**Starting and braking resistor bank for crane motors**

**Who and why**
- Crane builders and refurbishers need an open, air-cooled resistor bank for wound-rotor motors.
- Contactors in a separate panel switch its steps out as the motor gains speed. In braking it turns the load's energy into heat.

**Volume and cost**
- 2,000 a year, at a works cost under €200.

**Electrical**
- 660 V AC, 50 Hz; 55 A continuous.
- 1.0 ohm in total, within 10%, both cold and hot.
- Four steps in series in the ratio 2:1:1:2, as the panel expects.
- Survives 660 V across the whole bank for 1 s.
- From live metal to the earthed frame and rack: clearance 8 mm and creepage 14 mm or more.

**Fit**
- Bolts to existing level rack rails with four M10 bolts on a 552 × 235 mm rectangle. The 552 mm varies by ±2 mm.
- At most 650 mm long, 400 mm deep over the terminals (without cables) and 180 mm high.
- Under 12 kg, so that one fitter can lift it.
- Banks are bolted up to three high. The lowest carries 400 N from the others and their cables.

**Connections**
- All power terminals at the front, for M8 cable lugs on 16 to 35 mm² cable.
- A cable may pull on a terminal with 200 N.
- Frame earthed through M6 cable lugs.

**Place and service**
- Dusty, vibrating crane rooms at up to 40 °C, behind a locked guard. The bank needs no enclosure of its own.
- A fitter can replace a damaged section of the resistance with spanners.

# The design

## What 1 ohm and 55 A ask for

At 55 A the bank turns 55² × 1.0 = 3.0 kW into heat, continuously. The one-second fault is 660² / 1.0 = 436 kJ, too fast for air to help, so the conductor's own mass must absorb it. The resistor therefore needs surface for the first case and mass for the second. I hold the surface load under 0.5 W/cm².

| Conductor for 1 ohm | Result | Verdict |
|---|---|---|
| Cast-iron grids, 5 × 8 mm bars | 44 m, 12.8 kg before any frame | over 12 kg |
| Round FeCrAl wire, 24 mm² | 17 m, 0.30 m² of surface, 1.0 W/cm² | too hot |
| FeCrAl ribbon, 24 × 0.5 mm | 0.7 kg; the fault heats it by about 1,300 K | fails the fault |
| Nickel-chrome ribbon, 24 × 1 mm | 22 m, 4.4 kg; at roughly €40/kg it takes most of the €200 | too dear |
| Stainless ribbon | resistance climbs by a quarter or more when hot | outside 10% |
| **FeCrAl ribbon, 24 × 1 mm** | 17 m, 2.9 kg, 0.86 m², 0.35 W/cm² | chosen |

FeCrAl's resistance rises by only about 4% when hot. The chosen surface allows a rating of 64 A, where the load is 0.48 W/cm².

## Folding 17 metres into the rack

I cut the ribbon into 48 equal elements, which divide into 16, 8, 8 and 16. Each spans two rods 250 mm apart. The depth is then 27.5 mm of plate behind the rods, the 250 mm, and 70 mm for the terminals: 347.5 mm.

Straight elements lose. Clamped at both ends and 300 K hotter, each grows by 1.1 mm and bows by about 11 mm. Two neighbours bowing towards each other need a pitch of 22 mm, and with only 250 mm of ribbon apiece it takes 35 layers in each of two columns: 770 mm.

Waves solve both problems. They flex as the ribbon grows, and they put 357 mm of ribbon between the rods. All elements are alike and nest at a 17 mm pitch. On the 70° flanks the air gap is 17 × cos 70° − 1 = 4.8 mm.

One column of 48 would be 816 mm long. Two columns of 24, 60 mm apart, fit the length and the 180 mm height. The current runs down one column and back up the other. Every step has an even number of elements, so all power terminals are on the front rods. In the rack the rods lie level and the ribbons stand on edge, so air rises between them.

## Making the current zigzag

Welded joints would stop a fitter from changing an element. I thread the elements on the rods and clamp them. In an ordinary gap a 16 mm steel spacer joins two ribbons at one rod. At the other rod a mica washer, a steel backing washer and a 13 mm spacer fill the same 16 mm without conducting. The sides swap at each layer.

Ceramic spacers could do the insulating job, but fired lengths scatter by about 2%. Twelve in a pile could put one end of an element almost 4 mm out of level.

Neighbouring ribbons differ by at most 2 × 660 / 48 = 27.5 V. When centred, the mica stands 2 mm past its backing washer at the rim and 0.3 mm at the bore.

A terminal lug is 3 mm thick, the same as mica plus backing washer. A tap after element 16 of each column therefore needs no special spacer. A link joins the two lowest lugs and is the middle tap.

## Keeping the contacts tight

Each M10 rod is tightened to 24 N m, about 24 / (0.2 × 0.010) = 12 kN. A long pile of ribbon, mica and steel settles, so a conical spring washer sits under each stack nut. I estimate that 7.5 kN remains after 0.45 mm of settling. With the stack 100 K hotter than its rod the force may reach 17 kN, or 17,000 / 58 = 293 MPa in the thread. C45 bears that: even normalised, it yields at 340 MPa or more.

Clamping the stacks between the end plates would save nuts, but the pile's scatter would then set the mounting length and 48 kN would bear on thin sheet. Separate nuts grip each plate instead.

A pull of 200 N at a lug's bolt, 58 mm out, gives 11.6 N m. Friction in the settled stack holds about 2 × 0.15 × 7,500 × 0.0087 = 20 N m.

## Two barriers between 660 V and the frame

A wound mica sleeve and porcelains at the stack ends insulate the live pieces from the rods. Moulded bushings insulate the rods from the plates. The sleeve floats by 6 mm, so it takes no clamp load.

## Pieces, materials and processes

| Piece | Material | Process and what it asks |
|---|---|---|
| Element, 96,000 a year | FeCrAl, oxidised | strip bender, one bend at a time: 7 mm wave radii with straights between; contact faces ground bright |
| End plate | DC01, 2 mm, zinc | turret punch and brake: slots clear of the bends |
| Tie rod | C45, zinc | cut, chamfered, threaded 65 mm at each end |
| Spacers, collars | S235 tube, zinc | parted off and faced: stock tube, 20 mm outside and 15 mm inside |
| Rod sleeve | silicone-bonded mica paper | wound: even wall |
| Mica and cushion washers | mica sheet | die-cut: flat rings |
| Stack insulator | porcelain | pressed, fired, glazed: thick walls, wide bore |
| Bushings | BMC | compression moulded: 1° draft |
| Lug | S355, 3 mm, zinc | stamped: holes well in from the edges |
| Backing and rod washers | DC01, zinc | stamped |
| Column link | DC01, zinc | laser cut: flat outline |
| Rating plate | aluminium | cut and printed |

Nuts, bolts, spring washers, plain M6 and M8 washers, earth studs and rivets are bought to standard sizes.

Cast-iron end plates with 6 mm walls would add about 3.3 kg to the pair and take the bank to about 13 kg. Folded sheet keeps it at 9.8 kg.

## Building it upwards

1. Stand the rods in a jig with their lower nuts, washers and porcelains. Slide on the sleeves.
2. Thread on the first mica washers and the lowest lugs, then elements, mica and spacers layer by layer, with the tap lugs on the way.
3. Add the top lugs, collars, washers, porcelains and nuts, and tighten evenly.
4. Fit the plates between their bushings, set the mounting length and add the earth nuts.
5. Add the link and the terminal bolts. Measure the steps, test the insulation, heat the bank and retighten.

## Check against the brief

| Target | Verdict |
|---|---|
| 1.0 ohm ±10%, cold and hot | Met by calculation for ribbon of nominal size and resistivity: 0.96 to 1.01 ohm cold, depending on where current enters under the spacers; up to 1.05 hot. To stay within 0.90 and 1.10, the ribbon must be ordered with its ohms per metre held within 4% |
| Steps 2:1:1:2 | Met: 16, 8, 8 and 16 elements |
| 660 V, 55 A continuous | To be tested; estimated ribbon rise 375 K at 64 A |
| 660 V for 1 s | To be tested; adds about 320 K to the ribbon |
| Clearance 8 mm, creepage 14 mm | Met: the first barrier alone gives about 14 mm of each, and the bushings add to both, 10 mm in creepage |
| Rack bolts, 552 ± 2 × 235 mm | Met: slots 11 × 16 mm, long way along the 552 |
| 650 × 400 × 180 mm | Met: 580 × 347.5 × 160 mm |
| Under 12 kg | Met: 9.8 kg |
| 400 N from banks above | Met: 200 N a plate at the flange's edge gives 200 × 29 / 179 = 32 MPa in the web, where DC01 yields at 140 MPa or more |
| Front terminals, M8 lugs | Met: all six lugs are on the front rods, with 8.4 mm holes |
| 200 N cable pull | Lugs met by calculation: 11.6 against 20 N m in twist, 215 against S355's 355 MPa in bending; rods under a sideways pull to be tested |
| M6 earth | Met: one stud on each plate |
| Dust, vibration, 40 °C | To be tested |
| Change a section with spanners | Met, but one plate comes off and the stack is undone down to the damaged element |
| Under €200 | Not costed, and has to be before release; FeCrAl, one element shape, stock tube and punched plates serve it |

I accept these weak spots, all but the first:
- 660 V across the smallest step alone drives about 4 kA and bends the ribbons. An upstream fuse must cut it off. This stays open: the fuse has to be sized to what the ribbons bear, and the buyer has yet to agree to fit it.
- The stack nuts need retightening after the first heat cycles.
- The lugs have no key, so their bolts take two spanners.
- The rods are not earthed; they float between the two barriers.

design.py (build123d, millimetres) builds the pieces and their assembly, and ends with product, the parts list, where each made piece names the folder of its shop programs. Its other words: bodies: what moves as one, the first standing still; joins: how the copies of a body hold; order: each copy with the way it comes from, and how far; stands: false if it is held, hung or bolted down; mounted: what a wall, door or bench holds; carries: the load of its use; yearly: how many are made in a year; spec: the ratings, loads, sizes and flows of such a product.

FILE: design.py
"""Open corrugated-ribbon resistor bank: 48 elements in series, steps 16 + 8 + 8 + 16, 64 A, 660 V."""
from math import cos, radians, tan

from build123d import *


# Frame
HEIGHT = 580
PLATE_W, PLATE_L, PLATE_T, FLANGE, BEND_R = 160, 305, 2, 30, 2
ROD_X, ROD_Y = 30, 125                              # the terminals are on the +y rods
SLOT_W, SLOT_L, SLOT_Y, SLOT_Z = 11, 16, 117.5, 16  # for M10 mounting bolts (ISO 273)
RIB_L, RIB_W, RIB_H, RIB_Y = 120, 6, 2.5, 88        # length and width are those of the rib's flat top
WIDE_HOLE = 16
EARTH_D, EARTH_L, EARTH_AT = 6, 20, (-40, 40)       # M6 earth stud; a cable lug clears ribs and rivets all round
TAG_W, TAG_L, TAG_T, TAG_R = 40, 70, 1, 3           # rating plate
RIVET_D, RIVET_HOLE, RIVET_X, RIVET_Y = 3, 3.2, 14, 28

# Tie rods, ISO M10 x 1.5, and what sits on their ends. Plate nuts take 8 N m, stack nuts 24 N m (12 kN).
# Conical washers, rod and stack then give 1.25 mm: 7.5 kN are left after 0.45 mm of settling, and a stack 100 K over its rod bears 17 kN
ROD_D, ROD_L, ROD_THREAD, ROD_CHAMFER, ROD_HOLE = 10, 568, 65, 1, 10.5
NUT_AF, NUT_H = 16, 8.4                             # ISO 4032
LOCK_ID, LOCK_OD, LOCK_T = 10.2, 18.1, 2.2          # DIN 127 B10, under the outer nuts
CONE_D, CONE_T, CONE_H = 23, 2.5, 2.8               # DIN 6796 M10 under the stack nuts: 3.1 high when free, flat at 22 kN
ROD_WASHER_D, WASHER_T = 26, 1.5
CUSHION_T = 0.5                                     # mica between rod washer and porcelain
BUSH_D, BUSH_H, DRAFT = 26, 7, 1
LAND_D, LAND_H = 20, 1.5                            # lifts the washer's rim off the bushing: 10 mm of creepage to the plate
SPIGOT_D, SPIGOT_IN, SPIGOT_PLAY = 14, 5, 0.4       # the spigot passes the plate and enters the cup
PLATE_HOLE, RIM_H = 18, 1.5                         # the cup's rim lines the hole: 10 mm round rim and spigot to the rod
PORCELAIN_D, PORCELAIN_H, NECK_D, NECK_H, PORCELAIN_EDGE = 42, 22, 28, 1.5, 0.5
LIP_H, LIP_BORE = 4, 11.5                           # the porcelain's bore narrows under the nut
SLEEVE_D, SLEEVE_LEAD = 14, 0.8                     # with a lead-in for the pieces of the stack
SLEEVE_FLOAT = 6                                    # end float between the lips, so that it takes no clamp load
STACK_HOLE, SPACER_BORE, PORCELAIN_BORE = 15, 15, 15.5  # bores that pass over the sleeve

# Elements and their stacks
LAYERS, PITCH, TAP, YELLOW_GAPS = 24, 17, 16, 8     # layers and gaps count from the top
RIBBON_W, RIBBON_T, RIBBON_END = 24, 1, 12
CRESTS, WAVE_PITCH, FLANK, WAVE_R, ROOT_R = 4, 35, 70, 7, 5
WAVE_START, TROUGH = 37.5, 9                        # the first trough: from the plain rod, and below the flat ends
SPACER_D, SPACER_CHAMFER = 20, 0.3
MICA_D, MICA_BORE, MICA_T = 32, 14.4, 1.5           # the mica stands past the steel at rim and bore
BACKING_D, BACKING_T, COLLAR_L = 28, 1.5, 4
LONG_L = PITCH - RIBBON_T
SHORT_L = LONG_L - MICA_T - BACKING_T

# Terminals: M8 bolts for cable lugs with an 8.4 hole (DIN 46235, 16 to 35 mm2), which go under the plain washer.
# Bolt and nut take two spanners. The settled stack holds a lug against 20 N m, where 200 N of cable give 12
LUG_T = MICA_T + BACKING_T                          # a tap lug takes the place of a mica and its backing washer
LUG_W, LUG_REACH, LUG_END, LUG_R, LUG_HOLE = 30, 58, 10, 3, 8.4     # the short end clears a cable lug's barrel
LINK_W, LINK_BOLT_L = 24, 25                        # the link's bolts also take the middle tap's cable
BOLT_D, BOLT_L, BOLT_AF, BOLT_HEAD = 8, 20, 13, 5.3
M8_NUT_H, M8_WASHER_D, SMALL_WASHER_T = 6.8, 16, 1.6
M8_CONE_D, M8_CONE_T, M8_CONE_H = 18, 2, 2.2        # DIN 6796 M8: 2.5 high when free
M6_NUT_AF, M6_NUT_H, M6_WASHER_ID, M6_WASHER_D = 10, 5.2, 6.4, 12
M6_LOCK_ID, M6_LOCK_OD, M6_LOCK_T = 6.1, 11.8, 1.6  # DIN 127 B6

ON_FLOOR = (Align.CENTER, Align.CENTER, Align.MIN)
RIVETS = [(-RIVET_X, -RIVET_Y), (RIVET_X, RIVET_Y)]


def make_end_plate():
    """A channel: the face toward the stacks is z = 0, flanges and ribs stand up."""
    with BuildPart() as plate:
        with BuildSketch(Plane.XZ) as section:
            Rectangle(PLATE_W, FLANGE, align=(Align.CENTER, Align.MIN))
            fillet(section.vertices().group_by(Axis.Y)[0], BEND_R + PLATE_T)
            with Locations((0, PLATE_T)):
                RectangleRounded(PLATE_W - 2 * PLATE_T, 2 * FLANGE, BEND_R, align=(Align.CENTER, Align.MIN), mode=Mode.SUBTRACT)
        extrude(amount=PLATE_L / 2, both=True)
        for z, mode in ((PLATE_T, Mode.ADD), (0, Mode.SUBTRACT)):
            with BuildSketch(Plane.XY.offset(z)):
                with GridLocations(0, 2 * RIB_Y, 1, 2):
                    SlotOverall(RIB_L + 2 * RIB_H, RIB_W + 2 * RIB_H)
            extrude(amount=RIB_H, taper=45, mode=mode)
        with GridLocations(2 * ROD_X, 2 * ROD_Y, 2, 2):
            Hole(PLATE_HOLE / 2)
        with GridLocations(0, 2 * ROD_Y, 1, 2):
            Hole(WIDE_HOLE / 2)
        with Locations(EARTH_AT):
            Hole(EARTH_D / 2)
        with Locations(RIVETS):
            Hole(RIVET_HOLE / 2)
        with BuildSketch(Plane.YZ):
            with Locations((-SLOT_Y, SLOT_Z), (SLOT_Y, SLOT_Z)):
                SlotOverall(SLOT_L, SLOT_W, rotation=90)
        extrude(amount=PLATE_W, both=True, mode=Mode.SUBTRACT)
    return plate.part


def ribbon_line(end=RIBBON_END):
    """The ribbon's middle line, from the plain rod (-x) to the terminal rod (+x)."""
    slope, level, first = tan(radians(FLANK)), RIBBON_T / 2, WAVE_START - ROD_Y
    low = TROUGH + WAVE_R * (1 / cos(radians(FLANK)) - 1)   # where two flanks would meet
    high = slope * WAVE_PITCH / 2 - low
    corners = [(first + i * WAVE_PITCH / 2, level + (high if i % 2 else -low)) for i in range(2 * CRESTS + 1)]
    with BuildLine() as line:
        FilletPolyline((-ROD_Y - end, level), (first - low / slope, level), *corners,
                       (corners[-1][0] + low / slope, level), (ROD_Y + end, level),
                       radius=[ROOT_R] + [WAVE_R] * len(corners) + [ROOT_R])
    return line.line


def make_element():
    """FeCrAl ribbon, 24 mm2 and 0.021 ohm: 48 in series give 1 ohm. The waves take up its growth when hot.
    It keeps the dark oxide of its anneal, but for the contact faces, which are ground bright and run at about 190 C."""
    with BuildPart() as element:
        with BuildSketch(Plane.XZ):
            trace(ribbon_line(), line_width=RIBBON_T)
        extrude(amount=RIBBON_W / 2, both=True)
        with GridLocations(2 * ROD_Y, 0, 2, 1):
            Hole(STACK_HOLE / 2)
    return element.part


def ring(outside, bore, height, edge=0):
    with BuildPart() as part:
        Cylinder(outside / 2, height, align=ON_FLOOR)
        Hole(bore / 2)
        if edge:
            chamfer(part.edges().filter_by(GeomType.CIRCLE).group_by(SortBy.RADIUS)[-1], edge)
    return part.part


def make_long_spacer():
    return ring(SPACER_D, SPACER_BORE, LONG_L, SPACER_CHAMFER)


def make_short_spacer():
    return ring(SPACER_D, SPACER_BORE, SHORT_L, SPACER_CHAMFER)


def make_collar():
    return ring(SPACER_D, SPACER_BORE, COLLAR_L, SPACER_CHAMFER)


def make_mica_washer():
    return ring(MICA_D, MICA_BORE, MICA_T)


def make_backing_washer():
    return ring(BACKING_D, STACK_HOLE, BACKING_T)


def make_cushion_washer():
    return ring(ROD_WASHER_D, ROD_HOLE, CUSHION_T)


def make_rod_washer():
    return ring(ROD_WASHER_D, ROD_HOLE, WASHER_T)


def make_rod_sleeve():
    # Silicone-bonded mica paper for 500 C, made as the shop's wound insulation
    return ring(SLEEVE_D, ROD_HOLE, STACK_L - 2 * LIP_H - SLEEVE_FLOAT, SLEEVE_LEAD)


def make_tie_rod():
    with BuildPart() as rod:
        Cylinder(ROD_D / 2, ROD_L, align=ON_FLOOR)
        chamfer(rod.edges().filter_by(GeomType.CIRCLE), ROD_CHAMFER)
    return rod.part


def make_stack_insulator():
    """Glazed porcelain, the nut's side at z = 0. Creepage to the rod: 27 mm outside, 14 mm or more along the sleeve."""
    bore, neck, top = LIP_BORE / 2, NECK_D / 2, PORCELAIN_H
    with BuildPart() as insulator:
        with BuildSketch(Plane.XZ):
            with BuildLine():
                Polyline((neck, NECK_H), (neck, 0), (bore, 0), (bore, top), (neck, top), (neck, top - NECK_H))
                ThreePointArc((neck, top - NECK_H), (PORCELAIN_D / 2, top / 2), (neck, NECK_H))
            make_face()
        revolve()
        with BuildSketch(Plane.XY.offset(LIP_H)):
            Circle(PORCELAIN_BORE / 2)
        extrude(amount=top, mode=Mode.SUBTRACT)
        ends = insulator.edges().filter_by(GeomType.CIRCLE).group_by(Axis.Z)
        chamfer(ends[0] + ends[-1], PORCELAIN_EDGE)
    return insulator.part


def bushing_body():
    """What both bushings have: a disc that bears on the plate at z = 0, and on it the land for the washer."""
    with BuildPart() as body:
        with BuildSketch():
            Circle(BUSH_D / 2)
        extrude(amount=BUSH_H - LAND_H, taper=DRAFT)
        with BuildSketch(Plane.XY.offset(BUSH_H - LAND_H)):
            Circle(LAND_D / 2)
        extrude(amount=LAND_H, taper=DRAFT)
    return body.part


def make_spigot_bushing():
    """Its spigot covers the rod from the plate to the floor of the cup."""
    with BuildPart() as bushing:
        add(bushing_body())
        with BuildSketch():
            Circle(SPIGOT_D / 2)
        extrude(amount=-PLATE_T - SPIGOT_IN, taper=DRAFT)
        with BuildSketch():
            Circle(ROD_HOLE / 2)
        extrude(amount=BUSH_H + PLATE_T, both=True, taper=-DRAFT, mode=Mode.SUBTRACT)
    return bushing.part


def make_cup_bushing():
    """Its rim centres the rod in the plate, and its floor clears the spigot's end."""
    with BuildPart() as bushing:
        add(bushing_body())
        with BuildSketch():
            Circle((PLATE_HOLE - SPIGOT_PLAY) / 2)
        extrude(amount=-RIM_H, taper=DRAFT)
        with BuildSketch(Plane.XY.offset(-RIM_H)):
            Circle((SPIGOT_D + SPIGOT_PLAY) / 2)
        extrude(amount=RIM_H + SPIGOT_IN + SPIGOT_PLAY, taper=DRAFT, mode=Mode.SUBTRACT)
        Hole(ROD_HOLE / 2)
    return bushing.part


def make_terminal_lug():
    """The rod passes at the origin, the bolt along +y."""
    with BuildPart() as lug:
        with BuildSketch() as outline:
            Rectangle(LUG_W, LUG_REACH + LUG_END, align=(Align.CENTER, Align.MIN))
            fillet(outline.vertices().group_by(Axis.Y)[-1], LUG_R)
            Circle(LUG_W / 2)
        extrude(amount=LUG_T)
        Hole(STACK_HOLE / 2)
        with Locations((0, LUG_REACH)):
            Hole(LUG_HOLE / 2)
    return lug.part


def make_column_link():
    # Joins the two lowest lugs and is the middle tap
    with BuildPart() as link:
        with BuildSketch():
            RectangleRounded(2 * ROD_X + LUG_W, LINK_W, LUG_R)
        extrude(amount=LUG_T)
        with GridLocations(2 * ROD_X, 0, 2, 1):
            Hole(LUG_HOLE / 2)
    return link.part


def make_rating_plate():
    with BuildPart() as tag:
        with BuildSketch():
            RectangleRounded(TAG_W, TAG_L, TAG_R)
        extrude(amount=TAG_T)
        with Locations(RIVETS):
            Hole(RIVET_HOLE / 2)
    return tag.part


def make_nut(d, across_flats, height):
    with BuildPart() as nut:
        with BuildSketch():
            RegularPolygon(across_flats / 2, 6, major_radius=False)
        extrude(amount=height)
        with BuildSketch(Plane.XZ) as blank:
            Rectangle(across_flats * 0.6, height, align=Align.MIN)
            chamfer(blank.vertices().group_by(Axis.X)[-1], across_flats * 0.1)
        revolve(mode=Mode.INTERSECT)
        if d:
            Hole(d / 2)
    return nut.part


def make_bolt(length):
    with BuildPart() as bolt:
        add(make_nut(0, BOLT_AF, BOLT_HEAD))
        Cylinder(BOLT_D / 2, length, align=(Align.CENTER, Align.CENTER, Align.MAX))
    return bolt.part


def make_spring_washer(outside, bore, thickness):
    """A split ring, pressed flat by its nut."""
    with BuildPart() as washer:
        add(ring(outside, bore, thickness))
        Box(outside, thickness / 2, thickness, align=(Align.MIN, Align.CENTER, Align.MIN), mode=Mode.SUBTRACT)
    return washer.part


def make_conical_washer(outside, bore, thickness, height):
    """As its nut presses it: the rim bears at z = 0, the nut on the bore's edge."""
    with BuildPart() as washer:
        with BuildSketch(Plane.XZ):
            Polygon((outside / 2, 0), (outside / 2, thickness), (bore / 2, height), (bore / 2, height - thickness), align=None)
        revolve()
    return washer.part


def make_earth_stud():
    # A self-clinching stud; its ribbed head lies flush in the sheet and isn't drawn
    with BuildPart() as stud:
        Cylinder(EARTH_D / 2, EARTH_L, align=ON_FLOOR)
    return stud.part


def make_rivet():
    grip = PLATE_T + TAG_T
    with BuildPart() as rivet:
        with BuildSketch(Plane.XZ):
            with Locations((0, -grip / 2)):
                Rectangle(RIVET_D / 2, grip, align=(Align.MIN, Align.CENTER))
            Ellipse(0.88 * RIVET_D, 0.6 * RIVET_D)
            split(bisect_by=Plane.YZ)
        revolve()
        split(bisect_by=Plane.XY)
        mirror(about=Plane.XY.offset(-grip / 2))
        Cylinder(RIVET_D / 2, grip, align=(Align.CENTER, Align.CENTER, Align.MAX))
    return rivet.part


# What each piece adds to the height of a pile
THICK = {"Element": RIBBON_T, "Mica washer": MICA_T, "Backing washer": BACKING_T, "Terminal lug": LUG_T,
         "Long spacer": LONG_L, "Long yellow spacer": LONG_L, "Short spacer": SHORT_L, "Short yellow spacer": SHORT_L,
         "Collar": COLLAR_L, "Stack insulator": PORCELAIN_H, "Cushion washer": CUSHION_T, "Stack spring washer": CONE_H,
         "Rod washer": WASHER_T, "Rod spring washer": LOCK_T, "Rod nut": NUT_H, "Cup bushing": BUSH_H,
         "Terminal spring washer": M8_CONE_H, "Terminal nut": M8_NUT_H,
         "Earth washer": SMALL_WASHER_T, "Earth spring washer": M6_LOCK_T, "Earth nut": M6_NUT_H}
BARRIER = ["Mica washer", "Backing washer"]
CLAMP = ["Cushion washer", "Rod washer", "Stack spring washer", "Rod nut"]


def stack(terminal):
    """One rod's pieces from porcelain to porcelain, upward. Mica changes rods at each gap, so the current zigzags."""
    names = ["Stack insulator", "Mica washer", *(["Terminal lug"] if terminal else BARRIER[::-1]), "Element"]
    for gap in range(LAYERS - 1, 0, -1):
        spacer = "yellow spacer" if gap <= YELLOW_GAPS else "spacer"
        if gap % 2 == terminal:
            names += [*BARRIER, f"Short {spacer}", "Element"]
        elif terminal and gap == TAP:
            names += ["Terminal lug", f"Short {spacer}", "Element"]
        else:
            names += [f"Long {spacer}", "Element"]
    return names + [*(["Terminal lug"] if terminal else BARRIER), "Collar", *BARRIER[::-1], "Stack insulator"]


def pile(names, z=0):
    """(height, name) of pieces that lie on one another from z."""
    return [(round(z + sum(THICK[below] for below in names[:i]), 2), name) for i, name in enumerate(names)]


STACK_L = sum(THICK[name] for name in stack(True))
STACK_Z = (HEIGHT - STACK_L) / 2
UP, DOWN, SIDE, FLIP = (0, 0, 1), (0, 0, -1), (0, 1, 0), Rot(Y=180)
PLACES, ORDER = {}, []


def put(name, places, way=UP, travel=60, steps=ORDER):
    """One step of assembly: where its copies lie, and which way they come from."""
    before = len(PLACES.setdefault(name, []))
    PLACES[name] += places
    steps.append({"put": [f"{name}-{before + i + 1}" for i in range(len(places))], "from": way, "travel": travel})


def put_pile(names, seats, way=UP, travel=60):
    for z, name in pile(names):
        put(name, [seat * Pos(Z=z) for seat in seats], way, travel)


COLUMNS = [Pos(X=-ROD_X), Pos(X=ROD_X)]
RODS = [column * Pos(Y=y) for y in (-ROD_Y, ROD_Y) for column in COLUMNS]

# The rods stand in a jig; the stacks are built upward on the lower clamp nuts, then clamped by the upper ones
put("Tie rod", [Pos(Z=(HEIGHT - ROD_L) / 2) * rod for rod in RODS])
for z, name in pile(CLAMP)[::-1]:
    put(name, [Pos(Z=STACK_Z - z) * rod * FLIP for rod in RODS], *((DOWN, ROD_THREAD) if name == "Rod nut" else (UP, HEIGHT)))
plain, live = pile(stack(False), STACK_Z), pile(stack(True), STACK_Z)
put("Stack insulator", [Pos(Z=STACK_Z) * rod for rod in RODS], travel=HEIGHT)
put("Rod sleeve", [Pos(Z=STACK_Z + LIP_H) * rod for rod in RODS], travel=HEIGHT)
for z, name in sorted({*plain[1:-1], *live[1:-1]}):
    if name == "Element":
        places = [column * Rot(Z=90) for column in COLUMNS]
    else:
        places = RODS[:2] * ((z, name) in plain) + RODS[2:] * ((z, name) in live)
    put(name, [Pos(Z=z) * place for place in places], travel=HEIGHT - z + TROUGH)
put("Stack insulator", [Pos(Z=STACK_Z + STACK_L) * rod * FLIP for rod in RODS], travel=ROD_THREAD + PORCELAIN_H)
put_pile(CLAMP, [Pos(Z=STACK_Z + STACK_L) * rod for rod in RODS], travel=ROD_THREAD)

# Each plate gets its stud on the bench, and the upper one its rating plate and rivets; two further nuts a rod then grip each plate between the bushings
for group, end, outward, inward in (("lower plate", Pos(Z=FLANGE) * FLIP, DOWN, UP), ("upper plate", Pos(Z=HEIGHT - FLANGE), UP, DOWN)):
    put_pile(["Rod nut", "Rod washer"], [end * Pos(Z=-BUSH_H - WASHER_T - NUT_H) * rod for rod in RODS], outward)
    put("Spigot bushing", [end * rod * FLIP for rod in RODS], outward)
    bench = []
    put("End plate", [end], steps=bench)
    put("Earth stud", [end * Pos(*EARTH_AT)], inward, steps=bench)
    if outward == UP:
        put("Rating plate", [end * Pos(Z=PLATE_T)], steps=bench)
        put("Rivet", [end * Pos(x, y, PLATE_T + TAG_T) for x, y in RIVETS], steps=bench)
    ORDER += [{"group": group, "steps": bench}, {"put": [f"@{group}"], "from": outward, "travel": 60}]
    put_pile(["Cup bushing", "Rod washer", "Rod spring washer", "Rod nut"], [end * Pos(Z=PLATE_T) * rod for rod in RODS], outward)
    put_pile(["Earth washer", "Earth washer", "Earth spring washer", "Earth nut"], [end * Pos(*EARTH_AT, PLATE_T)], outward)

# Terminals: the link under the lowest lugs, the taps, and the two main terminals
link_z, tap_z, main_z = [z for z, name in live if name == "Terminal lug"]
BOLTS = [column * Pos(Y=ROD_Y + LUG_REACH) for column in COLUMNS]
put("Column link", [Pos(0, ROD_Y + LUG_REACH, link_z - LUG_T)], SIDE)
for name, z, under in (("Link bolt", link_z, link_z - LUG_T), ("Terminal bolt", tap_z, tap_z), ("Terminal bolt", main_z, main_z)):
    put("Terminal washer", [Pos(Z=z + LUG_T) * bolt for bolt in BOLTS])
    put(name, [Pos(Z=z + LUG_T + SMALL_WASHER_T) * bolt for bolt in BOLTS])
    put_pile(["Terminal spring washer", "Terminal nut"], [Pos(Z=under) * bolt * FLIP for bolt in BOLTS], DOWN, 30)


def copies(name, piece):
    return [place * piece for place in PLACES[name]]


if __name__ == "__main__":
    assembly = Compound(children=[
        *copies("End plate", make_end_plate()),  # End plate
        *copies("Tie rod", make_tie_rod()),  # Tie rod
        *copies("Rod sleeve", make_rod_sleeve()),  # Rod sleeve
        *copies("Element", make_element()),  # Element
        *copies("Long spacer", make_long_spacer()),  # Long spacer
        *copies("Long yellow spacer", make_long_spacer()),  # Long yellow spacer
        *copies("Short spacer", make_short_spacer()),  # Short spacer
        *copies("Short yellow spacer", make_short_spacer()),  # Short yellow spacer
        *copies("Collar", make_collar()),  # Collar
        *copies("Mica washer", make_mica_washer()),  # Mica washer
        *copies("Backing washer", make_backing_washer()),  # Backing washer
        *copies("Stack insulator", make_stack_insulator()),  # Stack insulator
        *copies("Cushion washer", make_cushion_washer()),  # Cushion washer
        *copies("Rod washer", make_rod_washer()),  # Rod washer
        *copies("Stack spring washer", make_conical_washer(CONE_D, ROD_HOLE, CONE_T, CONE_H)),  # Stack spring washer
        *copies("Rod spring washer", make_spring_washer(LOCK_OD, LOCK_ID, LOCK_T)),  # Rod spring washer
        *copies("Rod nut", make_nut(ROD_D, NUT_AF, NUT_H)),  # Rod nut
        *copies("Spigot bushing", make_spigot_bushing()),  # Spigot bushing
        *copies("Cup bushing", make_cup_bushing()),  # Cup bushing
        *copies("Terminal lug", make_terminal_lug()),  # Terminal lug
        *copies("Column link", make_column_link()),  # Column link
        *copies("Terminal bolt", make_bolt(BOLT_L)),  # Terminal bolt
        *copies("Link bolt", make_bolt(LINK_BOLT_L)),  # Link bolt
        *copies("Terminal washer", ring(M8_WASHER_D, LUG_HOLE, SMALL_WASHER_T)),  # Terminal washer
        *copies("Terminal spring washer", make_conical_washer(M8_CONE_D, LUG_HOLE, M8_CONE_T, M8_CONE_H)),  # Terminal spring washer
        *copies("Terminal nut", make_nut(BOLT_D, BOLT_AF, M8_NUT_H)),  # Terminal nut
        *copies("Earth stud", make_earth_stud()),  # Earth stud
        *copies("Earth washer", ring(M6_WASHER_D, M6_WASHER_ID, SMALL_WASHER_T)),  # Earth washer
        *copies("Earth spring washer", make_spring_washer(M6_LOCK_OD, M6_LOCK_ID, M6_LOCK_T)),  # Earth spring washer
        *copies("Earth nut", make_nut(EARTH_D, M6_NUT_AF, M6_NUT_H)),  # Earth nut
        *copies("Rating plate", make_rating_plate()),  # Rating plate
        *copies("Rivet", make_rivet()),  # Rivet
    ])

SHEET, TUBE, STRIP = "steel DC01", "mild steel S235", "structural steel S355"
CLEAR, YELLOW = "zinc steel", "#b9a04a zinc steel"  # clear and yellow passivation share one plating step
product = {
    "name": "Corrugated-ribbon starting and braking resistor bank",
    "yearly": 2000,
    "pieces": {
        "End plate": {"folder": "end_plate", "material": SHEET, "finish": CLEAR},
        "Tie rod": {"folder": "tie_rod", "material": "steel C45", "finish": CLEAR, "threads": [
            {"male": True, "d": ROD_D, "pitch": 1.5, "from": [0, 0, z], "to": [0, 0, z + ROD_THREAD]} for z in (0, ROD_L - ROD_THREAD)]},
        "Rod sleeve": {"folder": "rod_sleeve", "material": "insulation winding", "finish": "#b9b2a0 mica"},
        "Element": {"folder": "element", "material": "kanthal FeCrAl", "finish": "#2a1a1d matt oxide"},
        "Long spacer": {"folder": "long_spacer", "material": TUBE, "finish": CLEAR},
        "Long yellow spacer": {"folder": "long_spacer", "material": TUBE, "finish": YELLOW},
        "Short spacer": {"folder": "short_spacer", "material": TUBE, "finish": CLEAR},
        "Short yellow spacer": {"folder": "short_spacer", "material": TUBE, "finish": YELLOW},
        "Collar": {"folder": "collar", "material": TUBE, "finish": YELLOW},
        "Mica washer": {"folder": "mica_washer", "material": "mica sheet", "finish": "#b9b2a0 mica"},
        "Backing washer": {"folder": "backing_washer", "material": SHEET, "finish": CLEAR},
        "Stack insulator": {"folder": "stack_insulator", "material": "porcelain", "finish": "#dcdacd glazed porcelain"},
        "Cushion washer": {"folder": "cushion_washer", "material": "mica sheet", "finish": "#b9b2a0 mica"},
        "Rod washer": {"folder": "rod_washer", "material": SHEET, "finish": YELLOW},
        "Spigot bushing": {"folder": "spigot_bushing", "material": "BMC", "finish": "#d99a55 plastic"},
        "Cup bushing": {"folder": "cup_bushing", "material": "BMC", "finish": "#d99a55 plastic"},
        "Terminal lug": {"folder": "terminal_lug", "material": STRIP, "finish": CLEAR},
        "Column link": {"folder": "column_link", "material": SHEET, "finish": CLEAR},
        "Rating plate": {"folder": "rating_plate", "material": "aluminium 5052-H32", "finish": "aluminium"},
        "Rod nut": {"bought": "ISO4032 M10", "finish": YELLOW},
        "Stack spring washer": {"bought": "conical spring washer DIN 6796 M10", "material": "spring steel", "finish": YELLOW, "grams": 6.5},
        "Rod spring washer": {"bought": "spring lock washer DIN 127 B10", "material": "spring steel", "finish": YELLOW, "grams": 2.5},
        "Terminal bolt": {"bought": f"ISO4017 M8x{BOLT_L}", "finish": YELLOW},
        "Link bolt": {"bought": f"ISO4017 M8x{LINK_BOLT_L}", "finish": YELLOW},
        "Terminal washer": {"bought": "ISO7089 M8", "finish": YELLOW},
        "Terminal spring washer": {"bought": "conical spring washer DIN 6796 M8", "material": "spring steel", "finish": YELLOW, "grams": 3.1},
        "Terminal nut": {"bought": "ISO4032 M8", "finish": YELLOW},
        "Earth stud": {"bought": f"STUD M6x{EARTH_L}", "finish": CLEAR},
        "Earth washer": {"bought": "ISO7089 M6", "finish": YELLOW},
        "Earth spring washer": {"bought": "spring lock washer DIN 127 B6", "material": "spring steel", "finish": YELLOW, "grams": 0.8},
        "Earth nut": {"bought": "ISO4032 M6", "finish": YELLOW},
        "Rivet": {"bought": f"RIVET {RIVET_D}x{PLATE_T + TAG_T}"},
    },
    "bodies": {"frame": []},
    "joins": [[f"Earth stud-{n}", f"End plate-{n}", "press"] for n in (1, 2)],
    "order": ORDER,
    # In service the bank lies bolted down by the -x flange of each plate, and two more banks with their cables bear on the +x flanges
    "stands": False, "mounted": ["End plate-1", "End plate-2"],
    "carries": [{"on": ["End plate-1", "End plate-2"], "newtons": 400, "way": [-1, 0, 0]}],
    # The bank is open and live: the installation guards and fuses it. ka is 660 V across its whole 1 ohm;
    # across the smallest step that would be 4 kA, which the ribbons don't bear and the fuse must cut off
    "spec": {"volts": 660, "amps": 64, "hz": 50, "ka": 0.7, "watts": 4200, "watts_lost": 4200, "cooling": "AN", "ip": 0,
             "size": [PLATE_W, PLATE_L / 2 + ROD_Y + LUG_REACH + LINK_W / 2, HEIGHT], "grams": 9800,
             "loads": [{"on": "Terminal lug-3", "newtons": 200, "way": DOWN, "at": [-ROD_X, ROD_Y + LUG_REACH, tap_z + LUG_T]},
                       {"on": "Terminal lug-6", "newtons": 200, "way": [-1, 0, 0], "at": [ROD_X, ROD_Y + LUG_REACH, main_z + LUG_T]}],
             "hot": {f"Element-{n + 1}": 400 for n in range(2 * LAYERS)},
             "mates": [*([f"Terminal lug-{n}", "lug M8"] for n in range(1, 7)), ["Terminal bolt-1", "stud M8"],
                       *([f"Earth stud-{n}", "stud M6"] for n in (1, 2)),
                       *([f"End plate-{n}", f"mounting slots for M10, {2 * SLOT_Y:g} apart"] for n in (1, 2))]},
}
